Subject: small pneumatic magnetic gripper for steel sheet

Hello,

We make end-of-arm tooling and sell it from a catalogue to robot integrators and small press shops. They ask for a small pneumatic magnetic gripper for sheet with holes and cut-outs, where suction cups leak. We expect to sell 3,000 a year and aim at a works cost of 60 euros.

One gripper must carry 3.4 kg with a safety factor of 3, which means a pull of 100 N on 2 mm sheet. On 1 mm sheet we need 70 N. Sideways it must hold 58 N on dry 2 mm sheet. These ratings apply at 20 °C; it must work from 5 to 60 °C. Much of the sheet is oily, and some customers lift thick plate. After release no more than 0.5 N may remain, so that light blanks fall off.

The robot supplies filtered air at 3.5 to 6 bar and nothing electric. Proof pressure is 9 bar. Gripping and releasing may each take 0.2 s. If the air fails, a held sheet must stay held, and a released gripper must stay released in any attitude. We want five million cycles without regreasing.

Grippers stand side by side, so the limits are 45 x 45 mm across, 80 mm long and 300 g. They hang from a 12 mm long G1/4 stud in the centre of the rear face, or from four M4 screws on a 12 x 47 mm pattern in either side. Both hoses leave from one face, through G1/8 fittings with 8 mm studs. G threads are to ISO 228 and studs to ISO 1179.

We are a machining shop. The tooling budget covers small two-part moulds without slides, and one fitter assembles by hand.

Regards

**Design reasoning**

**What the magnet and the air must do**

1. **Pull.** 3.4 kg x 9.81 x 3 = 100 N on 2 mm sheet. Sheet of this thickness saturates, so every tenth of a millimetre between magnet and sheet counts.

2. **Air thrust.** The hardest moment is release from thick plate with the tread squeezed flat. I estimate 131 N of magnet pull and 20 N of seal friction, 151 N in all, to be overcome at 3.5 bar.

3. **Pressure.** Every release loads the nose with up to 6 bar. The proof load is 9 bar.

**One chamber for magnet and piston**

4. **Rodless layout.** A magnet on a rod, with its own chamber ahead of the cylinder, keeps air away from the magnet. It needs two lengths of stroke: 1.7 mm of face and gaps, 16 of magnet pack, 20 of stroke, about 8 of rod bulkhead, 6.8 of piston, 20 of stroke and 17.4 of end wall. That makes 90 mm against the 80 allowed. I bolt the pack to the piston and let both share one chamber, which gives 72 mm.

5. **Double acting.** A spring towards grip would hold a sheet without air, but it would also push a released magnet forward when the air fails. Air therefore works both ways.

6. **Bore 32 mm.** Thrust is 804 mm² x 0.35 MPa = 281 N, 1.9 times the 151 N. A 25 mm bore gives 172 N, only 1.1 times. The 32 mm bore leaves 4 mm of wall at the flats of a 40 mm square.

7. **Stroke 20 mm.** Retracted, I estimate less than 0.3 N left on the sheet.

**The distance between magnet and sheet**

8. **Magnets.** Two neodymium half rings, 23.4 mm across and 12 mm long, stand side by side with opposite poles on a soft steel yoke. I estimate that four poles would pull a quarter less. Both halves are one bought part, one of them turned over. Grade N50M gives margin at 60 °C.

9. **A closed face.** An open nose would bring the magnet nearer, but it would need a seal round the magnet and would collect steel chips. I keep an aluminium wall 1.1 mm thick. As a clamped disc at 6 bar its edge sees 0.75 x 0.6 x 12²/1.1² = 54 MPa. At 0.7 mm it would see 132 MPa on every release, above the roughly 95 MPa fatigue strength of 6061-T6. Each extra 0.1 mm costs about 5 N on 2 mm sheet.

10. **Tread.** Bare aluminium on oily steel has a friction coefficient of about 0.2, which holds some 20 N sideways. A soft polyurethane ring round the nose stands 0.3 mm proud of the metal. It needs 58/107 = 0.54. Sixteen lugs with channels and sipes let the oil out.

11. **Setting the gap.** The magnets stop 0.3 mm from the wall. Five lengths add up to that gap; at ±0.05 mm each they could use 0.25 mm of it. Tighter machining would cost money on all 3,000 units, so the fitter picks a stock shim of 0.1 to 0.5 mm instead.

**Guiding, stopping and parking the piston**

12. **Guides.** The pack reaches 25.6 mm ahead of the piston's shoulder. Guided by the short piston alone, its tip could swing more than 1 mm, and the pocket leaves 0.3. Two split acetal rings in the head, before and behind the front port, carry the pack, which always runs in at least one. A third ring carries the piston.

13. **Stops.** A polyurethane washer lands on the head's spigot over 226 mm²: with 483 N of air at 6 bar and 131 N of magnet pull, 614 / 226 = 2.7 MPa. Behind, a second damper stands 0.5 mm proud of the piston. No metal meets.

14. **Parking.** In front, the sheet's own attraction holds the piston. Behind, the main magnets stand 20 mm from the latch plate, too far to hold it. A small ring magnet in the piston's back stops 0.8 mm from the plate and holds about 8 N by estimate, against a piston weight of 0.7 N.

15. **Speed.** Flow valves would add cost and could be left wide open. A 1 mm throttle drilled into the rear port paces both strokes.

**The housing and its threads**

16. **Material.** Body and head fill about 63 cm³: 170 g in aluminium 6061-T6, about 490 g in steel. Steel would also short-circuit the field.

17. **Split.** The body has a blind bore, so the housing has one seam and one seal. At 9 bar the seam is pushed apart by 0.9 x 1,041 mm² = 937 N, or 234 N per M3 screw. Tightening to 1 N m gives each about 1.7 kN. The screws enter from the rear, since in front the friction ring would overlap their heads.

18. **Threads.** Ports and M4 threads share two stations 47 mm apart. The rear station and the G1/4 thread fit into a solid end wall of 17.4 mm. At 15.4 mm a fitting's hexagon wider than 13 mm would stand out past the rear face and could keep the gripper off a flat mounting plate; the extra 2 mm clear hexagons up to 17 mm across corners. The M4 pattern is repeated on both sides. The label sits on the face opposite the ports: on theirs, a front shoulder wider than 11.6 mm, which G1/8 fittings usually have, would press on the film and couldn't seal.

**Making**

- Body: milled from square bar, drilled, hard anodised, bore polished.
- Head: turned from round bar, then milled, tapped and hard anodised outside. The pocket stays bare.
- Piston: turned aluminium.
- Yoke: turned free-cutting steel, nickel plated.
- Wear ring and guide rings: turned from acetal tube and slit, with no mould to pay for.
- Friction ring and both dampers: moulded polyurethane in two-part tools; the friction ring's bead strips off the core.
- Latch plate: laser-cut steel, zinc plated.
- Label: die-cut polyester film.
- Bought: magnets, shim, O-rings, screws, dowel.

**Assembly and service**

1. Wash the parts; keep steel chips off the bench.
2. Bond the latch plate into the body.
3. Bond the magnets to the yoke in a ring jig that lines up their rims.
4. Fit seal, wear ring, both dampers and yoke seal to the piston.
5. Gauge and pick the shim, fit the pack, and tighten its screw with threadlocker.
6. Bond in the latch magnet.
7. Grease the bore and slide the piston in until it latches.
8. Press the dowel into the head; fit guide rings and O-ring, greased.
9. Close the housing. The dowel allows only the position with both ports on one face.
10. Tighten the four screws crosswise, with threadlocker, then snap on the friction ring.
11. Test for leaks and pull, and stick the label over the seam, opposite the ports.

There are no cables. The two hoses screw into the top face. A worn friction ring pulls off; four screws open the housing for new seals, and the label across the seam is then renewed.

**Check against the brief**

- Across: met, 40 x 40.1 mm with the label against 45 x 45. Length: met, 72 mm against 80.
- Mass: the parts add up to about 260 g and I allow 280; to be weighed.
- Pull on 2 mm sheet, and so 3.4 kg: to be tested. I estimate 107 N, and 102 N with 0.1 mm of added tolerance, so the margin is thin: 0.14 mm would use it up, and the tolerances of wall, tread and gap still have to be added up.
- Pull on 1 mm sheet: to be tested; estimate 78 to 81 N.
- Sideways 58 N: to be tested, and the hold on oily sheet too; it depends on the tread's friction.
- Remaining pull: to be tested; estimate under 0.3 N.
- Stroke time: to be tested; 20 mm at the estimated slowest 120 mm/s takes 0.17 s.
- Release at 3.5 bar: to be tested; 1.9 times the estimated need.
- Proof at 9 bar: to be tested. The face wall sees 80 MPa, well under yield.
- Air failure: to be tested in both states; neither relies on air.
- 5 to 60 °C: to be tested. Warm magnets may lose up to a tenth of their pull.
- Five million cycles: to be tested.
- Mounting and air threads: met. The G1/4 hole is 13 mm deep for the 12 mm stud, the G1/8 ports have 8 mm of full thread, and the M4 threads stand on 12 x 47 mm. But the front stud ends only 20 - 8 - 11.7 = 0.3 mm from the moving magnets; its length tolerance must be checked against that before the design is released.
- Room for the hose fittings: met. The rear port's centre is 8.5 mm from the rear face, which clears hexagons up to 17 mm across corners; one of 14 mm across flats measures 16.2. The front port takes sealing shoulders up to 14 mm, the usual size for G1/8; one wider than 15 mm would bridge the seam and could leak.
- Cost: not costed, so the 60 euros aren't shown; parts and assembly time need pricing. The shim, the identical magnet halves, the built-in throttle and the turned acetal rings serve it.

Two hazards stay open. When the magnets snatch onto a sheet, the gap to the wall may shrink to about 0.15 mm, and further with a softer washer; I must work out how far the washer softens at 60 °C and sets with age, and widen the gap if it could close. A trapped chip loads the thin face far more than the air does; at 100 N I estimate 163 MPa, under yield but above the fatigue strength. Either the wall gets over 0.3 mm thicker, which costs more than 15 N of pull and so needs stronger magnets too, or the buyer can promise a face free of chips, which I have to ask.

Trade-offs I accept: without air and without a sheet, only friction holds the piston forward. Nothing reports the piston's position.

design.py (build123d, millimetres) builds the pieces and their assembly, and ends with product, the parts list, where each made piece names the folder of its shop programs. Its other words: bodies: what moves as one, the first standing still; joins: how the copies of a body hold; joints: a tree, each at 0 in the pose drawn; flexible: thin and springy; stops: copies that meet at the end of a range; order: each copy with the way it comes from, and how far; show: about six seconds of the product at work; stands: false if it is held, hung or bolted down; mounted: what a wall, door or bench holds; part_of: the larger machine; carries: the load of its use; yearly: how many are made in a year; spec: the ratings, loads, sizes and flows of such a product; drives: what moves each axis; tools: tool points with their payload.

FILE: design.py
"""Pneumatic magnetic gripper, size 40: an air piston moves a permanent magnet to and from a thin wall in the nose."""
from math import pi, radians, sqrt, tan

from build123d import *

# All pieces but the label are built with z along the gripper's axis; head and body have y toward the ports.

# Housing
SIDE = 40
CORNER = 3.8  # chamfer of the four long edges
HEAD_L = 15
BODY_L = 48  # keeps the rear fitting's hexagon, up to 17 across corners, short of the rear face
END_BREAK = 0.3
SEAM_BREAK = 0.2
LEAD = 0.3  # lead-in of seats and pilots
DRILL_POINT = 140
TAP_LEAD = 2  # pitches by which a tap's tip runs ahead of its full thread

# Air ports: G1/8, ISO 228, with full thread for the 8 mm stud of ISO 1179
PORT_D, PORT_PITCH, PORT_CORE = 9.728, 0.907, 8.8
PORT_MOUTH = 10.3
PORT_THREAD_L = 8
FRONT_STATION = 7.5  # front port and side threads, from the head's front face
STATION_PITCH = 47
REAR_STATION = FRONT_STATION + STATION_PITCH - HEAD_L  # from the seam
FRONT_TAP_L, FRONT_PORT_L = 11, 12.5  # drilled and tapped right through into the pocket
REAR_TAP_L, REAR_PORT_L = round(PORT_THREAD_L + TAP_LEAD * PORT_PITCH, 1), 11.2  # blind

# Throttle from the bore's floor into the rear port, below the fitting: it paces both strokes, within 0.2 s
THROTTLE_D, THROTTLE_Y, THROTTLE_L = 1, 9.5, 5

# Side mounting threads: M4 on 12 x 47
M4_D, M4_PITCH, M4_CORE, M4_CLEAR = 4, 0.7, 3.3, 4.5
SIDE_SPAN = 12
SIDE_MOUTH = 4.6
SIDE_THREAD_L, SIDE_DRILL_L = 5, 7.5
SIDE_TAP_L = SIDE_THREAD_L + TAP_LEAD * M4_PITCH
SIDES = (-1, 1)  # the far side repeats the near side's threads

# Rear mounting thread: G1/4, ISO 228. It runs out into a relief, so the 12 mm stud of ISO 1179 seats on its shoulder
MOUNT_D, MOUNT_PITCH, MOUNT_CORE = 13.157, 1.337, 11.8
MOUNT_MOUTH, MOUNT_THREAD_L = 13.8, 8.3
MOUNT_RELIEF_D, MOUNT_DEPTH = 13.4, 13
MOUNT_TAP_L = MOUNT_THREAD_L + TAP_LEAD * MOUNT_PITCH

# Four ISO 4762 M3 screws from the rear, and an ISO 2338 dowel that keeps the ports in line
M3_D, M3_PITCH, M3_CORE, M3_CLEAR = 3, 0.5, 2.5, 3.4
TIE_SPAN, TIE_L = 30, 30
TIE_SINK_D, TIE_SINK_L, TIE_SINK_MOUTH = 6, 25, 6.4
TIE_MOUTH, TIE_THREAD_L, TIE_DRILL_L = 3.4, 8.5, 10
DOWEL_D, DOWEL_L, DOWEL_AT = 2.5, 8, (11.2, -17.2)
DOWEL_PRESS_D, DOWEL_SLIP_D = 2.48, 2.7
DOWEL_SEAT_L, DOWEL_ROOM_L, DOWEL_MOUTH = 4, 5, 3.1
DOWEL_DRILL_D = 2.3
CAP_HEADS = {M3_D: (5.5, 2.5), M4_D: (7, 3)}  # head and key

# Cylinder: the bore is hard anodised, then polished to Ra 0.4 and greased for life
BORE_D, BORE_L = 32, 30.6
BORE_LEAD, LEAD_ANGLE = 0.6, 30  # eases the seals in
STROKE = 20
SPIGOT_D, SPIGOT_L, SPIGOT_BREAK = 31.9, 1.8, 0.2  # leaves room for the anodising
SEAM_GROOVE_D, SEAM_GROOVE_HOLE, SEAM_GROOVE_L = 36.4, 32.3, 1.15  # for the O-ring between head and body

# Pocket and face wall: 6 bar bends the wall with 50 MPa in its round corner, which is left bare of anodising
POCKET_D, POCKET_R = 24, 1.2
FACE_WALL = 1.1
MAGNET_GAP = 0.3  # to the wall as the front damper touches; 0.24 at 6 bar, 0.15 under the blow of landing

# Guide rings: the magnet pack's bearings, sprung into grooves before and behind the front port. The pack always runs in one or both.
# Air passes them by their slits, so the ring in the nose also cushions the last 8 mm of the stroke
GUIDE_GROOVE_D, GUIDE_GROOVE_W, GUIDE_GROOVES = 25.8, 2.65, (-1, 13.2)
GUIDE_D, GUIDE_HOLE, GUIDE_W, GUIDE_SLIT = 25.76, 23.46, 2.5, 6  # closed up, a ring passes through the pocket

# Nose
NOSE_D, NOSE_L = 26, 8.7
NOSE_BREAK = 0.3
COLLAR_D, COLLAR_L, COLLAR_LEAD = 34.5, 5.5, 1.2  # carries the friction ring
NECK_D, NECK_L = 33.3, 2  # groove for the ring's bead

# Friction ring
RING_D, RING_L, RING_DRAFT = 40, 9, 1.5
TREAD_FLAT_D, TREAD_CROWN = 33, 0.2  # the lugs fall away toward the rim
BEAD_L, BEAD_LEAD = 1.9, 0.6
RING_STRETCH = 0.2  # on the collar's diameter
LUGS, LUG_H = 16, 0.9
LUG_START, LUG_INNER_R, LUG_OUTER_R = 13.1, 1.6, 0.9  # inner end of a lug, and its corners
CHANNEL_W = 1.5
SIPE_W, SIPE_DEPTH = 0.5, 0.6
SIPE_APEX, SIPE_ARM, SIPE_R = 14.8, 3.3, 2  # a right-angled V with a round tip
RING_TURN = 7  # it fits at any angle

# Piston, from its shoulder
PISTON_D, PISTON_L, PISTON_BREAK = 31.7, 6.8, 0.2
STEM_D = 18
SEAL_GROOVE_D, SEAL_GROOVE_W, SEAL_GROOVE_Z = 28.5, 2.4, 0.8  # squeezes the seal by an eighth
WEAR_GROOVE_D, WEAR_GROOVE_W, WEAR_GROOVE_Z = 29.5, 2, 4
WEAR_D, WEAR_W, WEAR_SLIT = 31.88, 1.9, 1.5
PILOT_BORE_D, PILOT_BORE_L = 8, 6.5
GLAND_D, GLAND_L = 10.4, 2
SCREW_SINK_D, SCREW_SEAT_Z = 7.5, 1
YOKE_SCREW_L = 10

# Magnet pack: two half rings with opposite poles on a soft steel yoke. With the air off and the tread unloaded it stands
# 1.7 from the sheet, and pulls about 81 N on 1 mm and 107 N on 2 mm; retracted, under 0.3 N
MAGNET_D, MAGNET_HOLE, MAGNET_L = 23.4, 3, 12
MAGNET_R = 0.8  # clears the pocket's corner, and leads into the guide rings
YOKE_L = 4
PILOT_D, PILOT_L = 7.95, 6
PIN_D, PIN_L = 2.9, 2
YOKE_MOUTH, YOKE_THREAD_L, YOKE_DRILL_L = 4.4, 7, 8.2
SHIM_D, SHIM_HOLE, SHIM_T = 15, 9, 0.3  # DIN 988; picked from 0.1 to 0.5 with the front damper in place, it sets MAGNET_GAP

# Front damper: a washer in a neck of the stem. It lands on the spigot's end and is the only front stop: no metal meets.
# Its notches let the air pass when it sits there
WASHER_D, WASHER_HOLE, WASHER_T = 30.5, 17, 1.5
WASHER_GROOVE_W = 1.6
NOTCHES, NOTCH_W, NOTCH_ROOT_D = 4, 3, 22
STEM_L = HEAD_L + SPIGOT_L + WASHER_T + NOSE_L - FACE_WALL - MAGNET_GAP - MAGNET_L - YOKE_L - SHIM_T

# Rear damper: a lip holds it in the piston's back, and vents let the air pass when it sits on the bore's floor
DAMPER_D, DAMPER_HOLE, DAMPER_L = 26, 21.5, 2
LIP_D, LIP_L = 26.8, 0.7
LIP_GROOVE_D, LIP_GROOVE_W = 26.9, 0.8
VENTS, VENT_W, VENT_DEPTH = 6, 2, 0.6
REAR_GAP = BORE_L - SPIGOT_L - WASHER_T - STROKE - PISTON_L
REAR_SEAT_L = DAMPER_L - REAR_GAP

# Latch: holds the piston back without air, with about 8 N against its weight of 0.7 N
PLATE_D, PLATE_T = 15.8, 1.5
PLATE_SEAT_D, PLATE_SEAT_L = 16, 0.3
LATCH_D, LATCH_HOLE, LATCH_L = 15, 8, 3
LATCH_SEAT_D = 15.2

# O-rings, bore and cord
PISTON_SEAL, BODY_SEAL, YOKE_SEAL = (28.5, 2), (33, 1.5), (7.5, 1.5)

# Warning label: a rounded triangle across the seam, opposite the ports, where no fitting presses on it
LABEL_SIDE, LABEL_R, LABEL_T = 13.4, 1.2, 0.1
LABEL_START = 13.3

# Ratings
LOW_BAR, HIGH_BAR, PROOF_BAR = 3.5, 6, 9
PULL, PULL_SIDEWAYS, PAYLOAD_KG = 100, 58, 3.4  # N on 2 mm sheet; the payload has a safety factor of 3

TIES = [(x * TIE_SPAN / 2, y * TIE_SPAN / 2) for x, y in ((1, 1), (-1, 1), (-1, -1), (1, -1))]
SIDE_ROWS = (-SIDE_SPAN / 2, SIDE_SPAN / 2)
LABEL_CORNERS = [(0, -LABEL_SIDE / 2), (LABEL_SIDE * sqrt(3) / 2, 0), (0, LABEL_SIDE / 2)]
LEAD_SLOPE = tan(radians(LEAD_ANGLE))
FRONT, REAR, TOP = (0, 0, -1), (0, 0, 1), (0, 1, 0)


def revolved(points):
    """A solid of revolution about z, from the corners (radius, z) of its half section."""
    with BuildPart() as part:
        with BuildSketch(Plane.XZ):
            with BuildLine():
                Polyline(*points, close=True)
            make_face()
        revolve(axis=Axis.Z)
    return part.part


def point_length(d, angle=DRILL_POINT):
    return d / 2 / tan(radians(angle / 2))


def hole(at, out, d, depth, mouth=0, step=None, flat=False):
    """The room of a hole in the face that looks along out: countersunk to mouth, and tapped, reamed or counterbored to step = (diameter, length)."""
    top = step[0] if step else d
    points = [(0, 0)] + ([(mouth / 2, 0), (top / 2, (top - mouth) / 2)] if mouth else [(top / 2, 0)])
    if step:
        points += [(top / 2, -step[1]), (d / 2, -step[1])]
    points += [(d / 2, -depth), (0, -depth - (0 if flat else point_length(d)))]
    return Plane(origin=at, z_dir=out).location * revolved(points)


def block(length, front_break, rear_break):
    """The chamfered square that head and body share."""
    with BuildPart() as part:
        with BuildSketch() as section:
            Rectangle(SIDE, SIDE)
            chamfer(section.vertices(), CORNER)
        extrude(amount=length)
        chamfer(part.edges().group_by(Axis.Z)[0], front_break)
        chamfer(part.edges().group_by(Axis.Z)[-1], rear_break)
    return part.part


def station(z, tap_length, depth):
    """One air port, and the side threads in line with it. Threads are drawn to the tap's tip."""
    port = hole((0, SIDE / 2, z), TOP, PORT_CORE, depth, PORT_MOUTH, (PORT_D, tap_length), flat=True)
    threads = [hole((s * SIDE / 2, y, z), (s, 0, 0), M4_CORE, SIDE_DRILL_L, SIDE_MOUTH, (M4_D, SIDE_TAP_L))
               for s in SIDES for y in SIDE_ROWS]
    return [port, *threads]


def annulus(d, bore, z, length):
    """A plain ring from z rearward: the room of a groove."""
    return revolved([(bore / 2, z), (d / 2, z), (d / 2, z + length), (bore / 2, z + length)])


def slit_ring(d, bore, width, slit):
    """A bearing ring that springs into its groove."""
    with BuildPart() as ring:
        with BuildSketch():
            Circle(d / 2)
            Circle(bore / 2, mode=Mode.SUBTRACT)
            Rectangle(d, slit, align=(Align.MIN, Align.CENTER), mode=Mode.SUBTRACT)
        extrude(amount=width)
    return ring.part


def damper_seat(mouth, depth):
    """The room of the damper in a rearward face, with the groove for its lip."""
    r, groove, floor = DAMPER_D / 2, LIP_GROOVE_D / 2, mouth - depth
    return revolved([(0, mouth), (r + LEAD, mouth), (r, mouth - LEAD), (r, floor + LIP_GROOVE_W),
                     (groove, floor + LIP_GROOVE_W), (groove, floor), (0, floor)])


def make_body():
    r, floor = BORE_D / 2, BORE_L + PLATE_SEAT_L
    with BuildPart() as body:
        add(block(BODY_L, SEAM_BREAK, END_BREAK))
        # Blind bore, with the latch plate's seat in its floor
        add(revolved([(0, 0), (r + BORE_LEAD * LEAD_SLOPE, 0), (r, BORE_LEAD), (r, BORE_L),
                      (PLATE_SEAT_D / 2, BORE_L), (PLATE_SEAT_D / 2, floor), (0, floor)]), mode=Mode.SUBTRACT)
        # Grip port, its throttle and the side threads, all in the solid end wall
        add(station(REAR_STATION, REAR_TAP_L, REAR_PORT_L), mode=Mode.SUBTRACT)
        add(hole((0, THROTTLE_Y, BORE_L), FRONT, THROTTLE_D, THROTTLE_L), mode=Mode.SUBTRACT)
        # Rear mounting thread and its relief
        add(hole((0, 0, BODY_L), REAR, MOUNT_D, MOUNT_DEPTH, MOUNT_MOUTH, flat=True), mode=Mode.SUBTRACT)
        add(annulus(MOUNT_RELIEF_D, MOUNT_CORE, BODY_L - MOUNT_DEPTH, MOUNT_DEPTH - MOUNT_THREAD_L), mode=Mode.SUBTRACT)
        # Screw holes and dowel hole
        add([hole((x, y, BODY_L), REAR, M3_CLEAR, BODY_L, TIE_SINK_MOUTH, (TIE_SINK_D, TIE_SINK_L)) for x, y in TIES], mode=Mode.SUBTRACT)
        add(hole((*DOWEL_AT, 0), FRONT, DOWEL_SLIP_D, DOWEL_ROOM_L, DOWEL_MOUTH), mode=Mode.SUBTRACT)
    return body.part


def make_head():
    end, floor = HEAD_L + SPIGOT_L, FACE_WALL - NOSE_L
    spigot, collar, pocket = SPIGOT_D / 2, COLLAR_D / 2, POCKET_D / 2
    with BuildPart() as room:
        add(revolved([(0, end), (pocket + SPIGOT_BREAK, end), (pocket, end - SPIGOT_BREAK), (pocket, floor), (0, floor)]))
        fillet(room.edges().filter_by(GeomType.CIRCLE).sort_by(Axis.Z)[0], POCKET_R)
    with BuildPart() as head:
        add(block(HEAD_L, END_BREAK, SEAM_BREAK))
        # Nose: gripping face, collar and the groove for the ring's bead
        add(revolved([(0, 0), (NECK_D / 2, 0), (NECK_D / 2, -NECK_L), (collar, -NECK_L), (collar, COLLAR_LEAD - COLLAR_L),
                      (collar - COLLAR_LEAD * LEAD_SLOPE, -COLLAR_L), (NOSE_D / 2, -COLLAR_L), (NOSE_D / 2, NOSE_BREAK - NOSE_L),
                      (NOSE_D / 2 - NOSE_BREAK, -NOSE_L), (0, -NOSE_L)]))
        # Spigot, on whose end the front damper lands, and the O-ring's groove round it
        add(revolved([(0, HEAD_L), (spigot, HEAD_L), (spigot, end - SPIGOT_BREAK), (spigot - SPIGOT_BREAK, end), (0, end)]))
        add(annulus(SEAM_GROOVE_D, SEAM_GROOVE_HOLE, HEAD_L - SEAM_GROOVE_L, SEAM_GROOVE_L), mode=Mode.SUBTRACT)
        # Pocket for the magnets, with the grooves of their guide rings
        add(room.part, mode=Mode.SUBTRACT)
        add([annulus(GUIDE_GROOVE_D, MAGNET_D, z, GUIDE_GROOVE_W) for z in GUIDE_GROOVES], mode=Mode.SUBTRACT)
        # Release port and the side threads
        add(station(FRONT_STATION, FRONT_TAP_L, FRONT_PORT_L), mode=Mode.SUBTRACT)
        # Screw threads and dowel hole
        add([hole((x, y, HEAD_L), REAR, M3_CORE, TIE_DRILL_L, TIE_MOUTH, (M3_D, TIE_THREAD_L)) for x, y in TIES], mode=Mode.SUBTRACT)
        add(hole((*DOWEL_AT, HEAD_L), REAR, DOWEL_DRILL_D, DOWEL_ROOM_L, DOWEL_MOUTH, (DOWEL_PRESS_D, DOWEL_SEAT_L)), mode=Mode.SUBTRACT)
    return head.part


def make_friction_ring():
    collar, beyond = (COLLAR_D - RING_STRETCH) / 2, RING_D / 2 + CHANNEL_W
    half_pitch = radians(180 / LUGS)

    def lug_half_width(y):
        return y * tan(half_pitch) - CHANNEL_W / 2 * sqrt(1 + tan(half_pitch) ** 2)

    with BuildSketch() as lug:
        Polygon((-lug_half_width(LUG_START), LUG_START), (lug_half_width(LUG_START), LUG_START),
                (lug_half_width(beyond), beyond), (-lug_half_width(beyond), beyond), align=None)
        Circle(RING_D / 2, mode=Mode.INTERSECT)
        fillet(lug.vertices().group_by(Axis.Y)[-1], LUG_OUTER_R)
        fillet(lug.vertices().group_by(Axis.Y)[0], LUG_INNER_R)
    with BuildSketch() as sipe:
        with BuildLine():
            FilletPolyline((-SIPE_ARM, SIPE_APEX + SIPE_ARM), (0, SIPE_APEX), (SIPE_ARM, SIPE_APEX + SIPE_ARM), radius=SIPE_R)
            offset(amount=SIPE_W / 2)
        make_face()
    with BuildPart() as ring:
        # Cup with a bead inside its rim
        add(revolved([(RING_D / 2, 0), (NECK_D / 2 + BEAD_LEAD, 0), (NECK_D / 2, -BEAD_LEAD), (NECK_D / 2, -BEAD_L),
                      (collar, -BEAD_L), (collar, COLLAR_LEAD - COLLAR_L), (collar - COLLAR_LEAD * LEAD_SLOPE, -COLLAR_L),
                      (NOSE_D / 2, -COLLAR_L), (NOSE_D / 2, -RING_L), (TREAD_FLAT_D / 2, -RING_L),
                      (RING_D / 2 - RING_L * tan(radians(RING_DRAFT)), TREAD_CROWN - RING_L)]))
        # Channels between the lugs let oil out
        with BuildSketch(Plane.XY.offset(-RING_L)):
            Circle(beyond)
            with PolarLocations(0, LUGS):
                add(lug.sketch, mode=Mode.SUBTRACT)
        extrude(amount=LUG_H, mode=Mode.SUBTRACT)
        # A V sipe in each lug breaks the oil film
        with BuildSketch(Plane.XY.offset(-RING_L)):
            with PolarLocations(0, LUGS):
                add(sipe.sketch)
        extrude(amount=SIPE_DEPTH, mode=Mode.SUBTRACT)
    return ring.part


def make_piston():
    r, stem, back = PISTON_D / 2, STEM_D / 2, PISTON_L - REAR_SEAT_L
    gland, pilot, latch = GLAND_D / 2, PILOT_BORE_D / 2, LATCH_SEAT_D / 2
    with BuildPart() as piston:
        add(revolved([(0, -STEM_L), (stem - BORE_LEAD, -STEM_L), (stem, BORE_LEAD - STEM_L), (stem, 0), (r - PISTON_BREAK, 0),
                      (r, PISTON_BREAK), (r, PISTON_L - PISTON_BREAK), (r - PISTON_BREAK, PISTON_L), (0, PISTON_L)]))
        # Grooves for front damper, seal and wear ring
        for root, width, z in ((WASHER_HOLE, WASHER_GROOVE_W, -WASHER_GROOVE_W), (SEAL_GROOVE_D, SEAL_GROOVE_W, SEAL_GROOVE_Z),
                               (WEAR_GROOVE_D, WEAR_GROOVE_W, WEAR_GROOVE_Z)):
            add(annulus(BORE_D, root, z, width), mode=Mode.SUBTRACT)
        # In front: the yoke's pilot bore and the gland of its seal
        add(revolved([(0, -STEM_L), (gland + LEAD, -STEM_L), (gland, LEAD - STEM_L), (gland, GLAND_L - STEM_L),
                      (pilot + LEAD, GLAND_L - STEM_L), (pilot, GLAND_L + LEAD - STEM_L), (pilot, PILOT_BORE_L - STEM_L),
                      (0, PILOT_BORE_L - STEM_L)]), mode=Mode.SUBTRACT)
        # Behind: seats of damper, latch magnet and screw
        add(damper_seat(PISTON_L, REAR_SEAT_L), mode=Mode.SUBTRACT)
        add(revolved([(0, back), (latch + LEAD, back), (latch, back - LEAD), (latch, back - LATCH_L), (0, back - LATCH_L)]), mode=Mode.SUBTRACT)
        with Locations((0, 0, PISTON_L)):
            CounterBoreHole(M4_CLEAR / 2, SCREW_SINK_D / 2, PISTON_L - SCREW_SEAT_Z)
    return piston.part


def make_yoke():
    r, pin, pilot, end = MAGNET_D / 2, PIN_D / 2, PILOT_D / 2, YOKE_L + PILOT_L
    with BuildPart() as yoke:
        # The pin in front centres the magnets; the pilot behind centres the yoke in the piston
        add(revolved([(0, -PIN_L), (pin - LEAD, -PIN_L), (pin, LEAD - PIN_L), (pin, 0), (r - LEAD, 0), (r, LEAD),
                      (r, YOKE_L - BORE_LEAD), (r - BORE_LEAD * LEAD_SLOPE, YOKE_L), (pilot, YOKE_L), (pilot, end - BORE_LEAD),
                      (pilot - BORE_LEAD * LEAD_SLOPE, end), (0, end)]))
        add(hole((0, 0, end), REAR, M4_CORE, YOKE_DRILL_L, YOKE_MOUTH, (M4_D, YOKE_THREAD_L)), mode=Mode.SUBTRACT)
    return yoke.part


def make_wear_ring():
    return slit_ring(WEAR_D, WEAR_GROOVE_D, WEAR_W, WEAR_SLIT)


def make_guide_ring():
    return slit_ring(GUIDE_D, GUIDE_HOLE, GUIDE_W, GUIDE_SLIT)


def make_front_damper():
    with BuildPart() as washer:
        with BuildSketch():
            Circle(WASHER_D / 2)
            Circle(WASHER_HOLE / 2, mode=Mode.SUBTRACT)
            with PolarLocations(WASHER_D / 2, NOTCHES, 180 / NOTCHES):
                SlotOverall(WASHER_D - NOTCH_ROOT_D, NOTCH_W, mode=Mode.SUBTRACT)
        extrude(amount=WASHER_T)
    return washer.part


def make_damper():
    with BuildPart() as damper:
        for d, length in ((DAMPER_D, DAMPER_L), (LIP_D, LIP_L)):
            with BuildSketch():
                Circle(d / 2)
                Circle(DAMPER_HOLE / 2, mode=Mode.SUBTRACT)
            extrude(amount=length)
        with BuildSketch(Plane.XY.offset(DAMPER_L)):
            with PolarLocations(DAMPER_D / 2, VENTS):
                Rectangle(DAMPER_D / 2, VENT_W)
        extrude(amount=-VENT_DEPTH, mode=Mode.SUBTRACT)
    return damper.part


def make_latch_plate():
    with BuildPart() as plate:
        with BuildSketch():
            Circle(PLATE_D / 2)
        extrude(amount=PLATE_T)
    return plate.part


def make_label():
    with BuildPart() as label:
        with BuildSketch() as outline:
            Polygon(*LABEL_CORNERS, align=None)
            fillet(outline.vertices(), LABEL_R)
        extrude(amount=LABEL_T)
    return label.part


# Bought parts

def make_magnet():
    """A half ring, magnetised along z: turned over, it is the pack's other pole."""
    with BuildPart() as magnet:
        with BuildSketch():
            Circle(MAGNET_D / 2)
            Circle(MAGNET_HOLE / 2, mode=Mode.SUBTRACT)
            Rectangle(MAGNET_D, MAGNET_D, align=(Align.CENTER, Align.MAX), mode=Mode.SUBTRACT)
        extrude(amount=MAGNET_L / 2, both=True)
        chamfer(magnet.edges().filter_by(GeomType.CIRCLE).group_by(SortBy.RADIUS)[0], LEAD)
        fillet(magnet.edges().filter_by(GeomType.CIRCLE).group_by(SortBy.RADIUS)[-1], MAGNET_R)
    return magnet.part


def make_latch_magnet():
    with BuildPart() as magnet:
        with BuildSketch():
            Circle(LATCH_D / 2)
            Circle(LATCH_HOLE / 2, mode=Mode.SUBTRACT)
        extrude(amount=LATCH_L)
        chamfer(magnet.edges().filter_by(GeomType.CIRCLE), LEAD)
    return magnet.part


def make_shim():
    with BuildPart() as shim:
        with BuildSketch():
            Circle(SHIM_D / 2)
            Circle(SHIM_HOLE / 2, mode=Mode.SUBTRACT)
        extrude(amount=SHIM_T)
    return shim.part


def make_o_ring(bore, cord):
    with BuildPart() as ring:
        Torus((bore + cord) / 2, cord / 2)
    return ring.part


def make_cap_screw(d, length):
    """ISO 4762: the head is as high as the thread is thick."""
    head_d, key = CAP_HEADS[d]
    with BuildPart() as screw:
        with BuildSketch():
            Circle(head_d / 2)
        extrude(amount=d)
        with BuildSketch():
            Circle(d / 2)
        extrude(amount=-length)
        chamfer(screw.edges().group_by(Axis.Z)[-1], d / 12)
        chamfer(screw.edges().group_by(Axis.Z)[0], d / 8)
        with BuildSketch(Plane.XY.offset(d)):
            RegularPolygon(key / 2, 6, major_radius=False)
        extrude(amount=-0.55 * d, mode=Mode.SUBTRACT)
    return screw.part


def make_dowel():
    with BuildPart() as dowel:
        with BuildSketch():
            Circle(DOWEL_D / 2)
        extrude(amount=DOWEL_L)
        chamfer(dowel.edges().filter_by(GeomType.CIRCLE), DOWEL_D / 10)
    return dowel.part


# Places along the axis, from the head's front face. The piston stands retracted.
AXIS_Z = SIDE / 2
REAR_X = HEAD_L + BODY_L
PISTON_X = HEAD_L + SPIGOT_L + WASHER_T + STROKE
BACK_X = PISTON_X + PISTON_L - REAR_SEAT_L
YOKE_X = PISTON_X - STEM_L - SHIM_T - YOKE_L


def on_axis(x, across=(0, 0)):
    return Plane.YZ.offset(x).location * Location((across[0], AXIS_Z + across[1]))


if __name__ == "__main__":
    magnet, guide_ring, body_screw = make_magnet(), make_guide_ring(), make_cap_screw(M3_D, TIE_L)
    assembly = Compound(children=[
        on_axis(HEAD_L) * make_body(),  # Body-1
        on_axis(0) * make_head(),  # Head-1
        on_axis(0) * Rotation(0, 0, RING_TURN) * make_friction_ring(),  # Friction ring-1
        Location((LABEL_START, 0, 0)) * Rotation(180, 0, 0) * make_label(),  # Warning label-1
        on_axis(HEAD_L + BORE_L + PLATE_SEAT_L - PLATE_T) * make_latch_plate(),  # Latch plate-1
        *[on_axis(x + (GUIDE_GROOVE_W - GUIDE_W) / 2) * guide_ring for x in GUIDE_GROOVES],  # Guide ring
        on_axis(HEAD_L - SEAM_GROOVE_L / 2) * make_o_ring(*BODY_SEAL),  # Body seal-1
        on_axis(HEAD_L - DOWEL_SEAT_L, DOWEL_AT) * make_dowel(),  # Dowel-1
        *[on_axis(REAR_X - TIE_SINK_L, at) * body_screw for at in TIES],  # Body screw
        on_axis(PISTON_X) * make_piston(),  # Piston-1
        on_axis(PISTON_X + SEAL_GROOVE_Z + SEAL_GROOVE_W / 2) * make_o_ring(*PISTON_SEAL),  # Piston seal-1
        on_axis(PISTON_X + WEAR_GROOVE_Z + (WEAR_GROOVE_W - WEAR_W) / 2) * make_wear_ring(),  # Wear ring-1
        on_axis(PISTON_X - WASHER_T) * make_front_damper(),  # Front damper-1
        on_axis(BACK_X) * make_damper(),  # Damper-1
        on_axis(BACK_X - LATCH_L) * make_latch_magnet(),  # Latch magnet-1
        on_axis(YOKE_X) * make_yoke(),  # Yoke-1
        on_axis(YOKE_X + YOKE_L) * make_shim(),  # Shim-1
        on_axis(PISTON_X - STEM_L + GLAND_L / 2) * make_o_ring(*YOKE_SEAL),  # Yoke seal-1
        on_axis(PISTON_X + SCREW_SEAT_Z) * make_cap_screw(M4_D, YOKE_SCREW_L),  # Yoke screw-1
        *[on_axis(YOKE_X - MAGNET_L / 2) * Rotation(turn, 0, 0) * magnet for turn in (0, 180)],  # Magnet
    ])

BODY_SCREWS = [f"Body screw-{k + 1}" for k in range(len(TIES))]
LOW_THRUST, HIGH_THRUST = (round(pi * BORE_D ** 2 / 4 * bar / 10) for bar in (LOW_BAR, HIGH_BAR))
NOSEWARD, REARWARD = [-1, 0, 0], [1, 0, 0]
TOOL_POINT = [-RING_L, 0, AXIS_Z]
ANODISED = "#c0b7a6 anodised aluminium"

product = {
    "name": "Pneumatic magnetic gripper, size 40",
    "yearly": 3000,
    "part_of": "sheet-handling robot",
    "pieces": {
        "Body": {"folder": "body", "material": "aluminium 6061-T6", "finish": ANODISED},
        "Head": {"folder": "head", "material": "aluminium 6061-T6", "finish": ANODISED},
        "Friction ring": {"folder": "friction_ring", "material": "TPU", "finish": "#4273d2 plastic"},  # 55 Shore A
        "Warning label": {"folder": "label", "material": "PET", "finish": "#e3d66e plastic", "flexible": True},
        "Piston": {"folder": "piston", "material": "aluminium 6061-T6", "finish": "aluminium"},
        "Yoke": {"folder": "yoke", "material": "free-cutting steel 11SMnPb30", "finish": "nickel"},
        "Wear ring": {"folder": "wear_ring", "material": "acetal (POM)", "finish": "white plastic", "flexible": True},
        "Guide ring": {"folder": "guide_ring", "material": "acetal (POM)", "finish": "white plastic", "flexible": True},
        "Front damper": {"folder": "front_damper", "material": "TPU", "finish": "#d9a441 plastic"},  # 95 Shore A
        "Damper": {"folder": "damper", "material": "TPU", "finish": "#d9a441 plastic"},  # 95 Shore A
        "Latch plate": {"folder": "latch_plate", "material": "steel DC01", "finish": "zinc steel"},
        "Magnet": {"bought": f"neodymium half-ring magnet N50M {MAGNET_D} x {MAGNET_HOLE} x {MAGNET_L}, ground to 0.03, nickel plated",
                   "material": "NdFeB", "finish": "nickel", "grams": 19},
        "Latch magnet": {"bought": "neodymium ring magnet N42 15 x 8 x 3, nickel plated", "material": "NdFeB", "finish": "nickel", "grams": 2.8},
        "Shim": {"bought": "shim ring DIN 988 9 x 15 x 0.3", "material": "spring steel", "finish": "steel"},
        "Piston seal": {"bought": "ORING %gx%g" % PISTON_SEAL, "material": "rubber NBR"},
        "Body seal": {"bought": "ORING %gx%g" % BODY_SEAL, "material": "rubber NBR"},
        "Yoke seal": {"bought": "ORING %gx%g" % YOKE_SEAL, "material": "rubber NBR"},
        "Body screw": {"bought": f"ISO4762 M{M3_D}x{TIE_L}", "material": "stainless steel 304", "finish": "stainless steel"},
        "Yoke screw": {"bought": f"ISO4762 M{M4_D}x{YOKE_SCREW_L}", "material": "stainless steel 304", "finish": "stainless steel"},
        "Dowel": {"bought": f"ISO2338 {DOWEL_D}x{DOWEL_L}"},
    },
    "bodies": {
        "housing": ["Body-1", "Head-1", "Friction ring-1", "Warning label-1", "Latch plate-1", "Guide ring-1", "Guide ring-2", "Body seal-1", "Dowel-1", *BODY_SCREWS],
        "piston": ["Piston-1", "Piston seal-1", "Wear ring-1", "Front damper-1", "Damper-1", "Latch magnet-1", "Yoke-1", "Shim-1", "Yoke seal-1",
                   "Yoke screw-1", "Magnet-1", "Magnet-2"],
    },
    "joins": [
        ["Friction ring-1", "Head-1", "snap"],
        ["Warning label-1", "Body-1", "glue"],
        ["Warning label-1", "Head-1", "glue"],
        ["Latch plate-1", "Body-1", "glue"],
        ["Dowel-1", "Head-1", "press"],
        ["Guide ring-1", "Head-1", "snap"],
        ["Guide ring-2", "Head-1", "snap"],
        ["Front damper-1", "Piston-1", "snap"],
        ["Damper-1", "Piston-1", "snap"],
        ["Wear ring-1", "Piston-1", "snap"],
        ["Latch magnet-1", "Piston-1", "glue"],
        ["Magnet-1", "Yoke-1", "glue"],  # toughened epoxy, in a ring jig that brings the rims of magnets and yoke in line
        ["Magnet-2", "Yoke-1", "glue"],
        ["Yoke screw-1", "Yoke-1", "glue"],  # medium threadlocker, which a key still undoes
        *[[screw, "Head-1", "glue"] for screw in BODY_SCREWS],  # the same threadlocker
    ],
    "joints": [{"name": "grip", "type": "slide", "on": "housing", "moves": "piston", "at": [PISTON_X, 0, AXIS_Z], "axis": NOSEWARD, "range": [0, STROKE]}],
    "stops": [
        {"joint": "grip", "at": 0, "between": ["Damper-1", "Body-1"]},
        {"joint": "grip", "at": STROKE, "between": ["Front damper-1", "Head-1"]},
    ],
    # Supply: filtered air at 3.5 to 6 bar from the robot's valve. The rear port grips, the front port releases. Nothing is electric.
    # Forces are those at the lowest and highest pressure, before friction; the speed is that of the slowest stroke.
    "drives": [{"joint": "grip", "by": ["Body-1", "Piston-1"], "rated": LOW_THRUST, "peak": HIGH_THRUST, "speed": 120}],
    "tools": [{"on": "Head-1", "at": TOOL_POINT, "payload_kg": PAYLOAD_KG}],
    # Bore, O-rings, wear ring, guide rings and magnet pack are greased as they go in: NLGI 1 lithium grease for pneumatics, 0.3 g, for life
    "order": [
        {"put": ["Body-1"]},
        {"put": ["Latch plate-1"], "from": NOSEWARD, "travel": 40},
        {"group": "magnet pack", "steps": [
            {"put": ["Yoke-1"]},
            {"put": ["Magnet-1"], "from": NOSEWARD, "travel": 15},
            {"put": ["Magnet-2"], "from": NOSEWARD, "travel": 15},
            {"put": ["Shim-1"], "from": REARWARD, "travel": 10},
        ]},
        {"group": "piston", "steps": [
            {"put": ["Piston-1"]},
            {"put": ["Piston seal-1"], "from": NOSEWARD, "travel": 20},
            {"put": ["Wear ring-1"], "from": REARWARD, "travel": 10},
            {"put": ["Front damper-1"], "from": NOSEWARD, "travel": 15},
            {"put": ["Damper-1"], "from": REARWARD, "travel": 10},
            {"put": ["Yoke seal-1"], "from": NOSEWARD, "travel": 10},
            {"put": ["@magnet pack"], "from": NOSEWARD, "travel": 15},
            {"put": ["Yoke screw-1"], "from": REARWARD, "travel": 25},
            {"put": ["Latch magnet-1"], "from": REARWARD, "travel": 10},
        ]},
        {"put": ["@piston"], "from": NOSEWARD, "travel": 40},
        {"group": "head", "steps": [
            {"put": ["Head-1"]},
            {"put": ["Dowel-1"], "from": REARWARD, "travel": 12},
            {"put": ["Guide ring-1"], "from": REARWARD, "travel": 25},
            {"put": ["Guide ring-2"], "from": REARWARD, "travel": 10},
            {"put": ["Body seal-1"], "from": REARWARD, "travel": 10},
        ]},
        {"put": ["@head"], "from": NOSEWARD, "travel": 20},
        {"put": BODY_SCREWS, "from": REARWARD, "travel": 60},
        {"put": ["Friction ring-1"], "from": NOSEWARD, "travel": 15},
        {"put": ["Warning label-1"], "from": [0, 0, -1], "travel": 10},
    ],
    "show": [
        {"move": {"grip": STROKE}, "seconds": 1},
        {"move": {"grip": STROKE}, "seconds": 1},
        {"move": {"grip": 0}, "seconds": 1},
    ] * 2,
    "stands": False,
    "mounted": ["Body-1"],
    "carries": [
        {"on": ["Head-1"], "newtons": PULL, "way": NOSEWARD},
        {"on": ["Friction ring-1"], "newtons": PULL_SIDEWAYS},
    ],
    "spec": {
        "size": [RING_L + REAR_X, SIDE, SIDE],
        "grams": 280,
        "mates": [["Head-1", "G1/8"], ["Body-1", "G1/8"], ["Body-1", "G1/4"], ["Head-1", "M4"], ["Body-1", "M4"]],
        "work": [{"drive": "grip", "by": "fluid", "out": "grip", "travel": STROKE, "newtons": PULL, "rated": LOW_THRUST}],
        "loads": [{"in": "Body-1", "bar": PROOF_BAR}, {"in": "Head-1", "bar": PROOF_BAR}],
        "flows": [
            {"of": "air", "bar": HIGH_BAR, "in": [FRONT_STATION, 0, SIDE - 1], "out": [PISTON_X - WASHER_T - 1, 0, AXIS_Z + POCKET_D / 2]},
            {"of": "air", "bar": HIGH_BAR, "in": [HEAD_L + REAR_STATION, 0, SIDE - 1], "out": [BACK_X + 1, 0, AXIS_Z - PLATE_SEAT_D / 2 - 1]},
        ],
    },
}
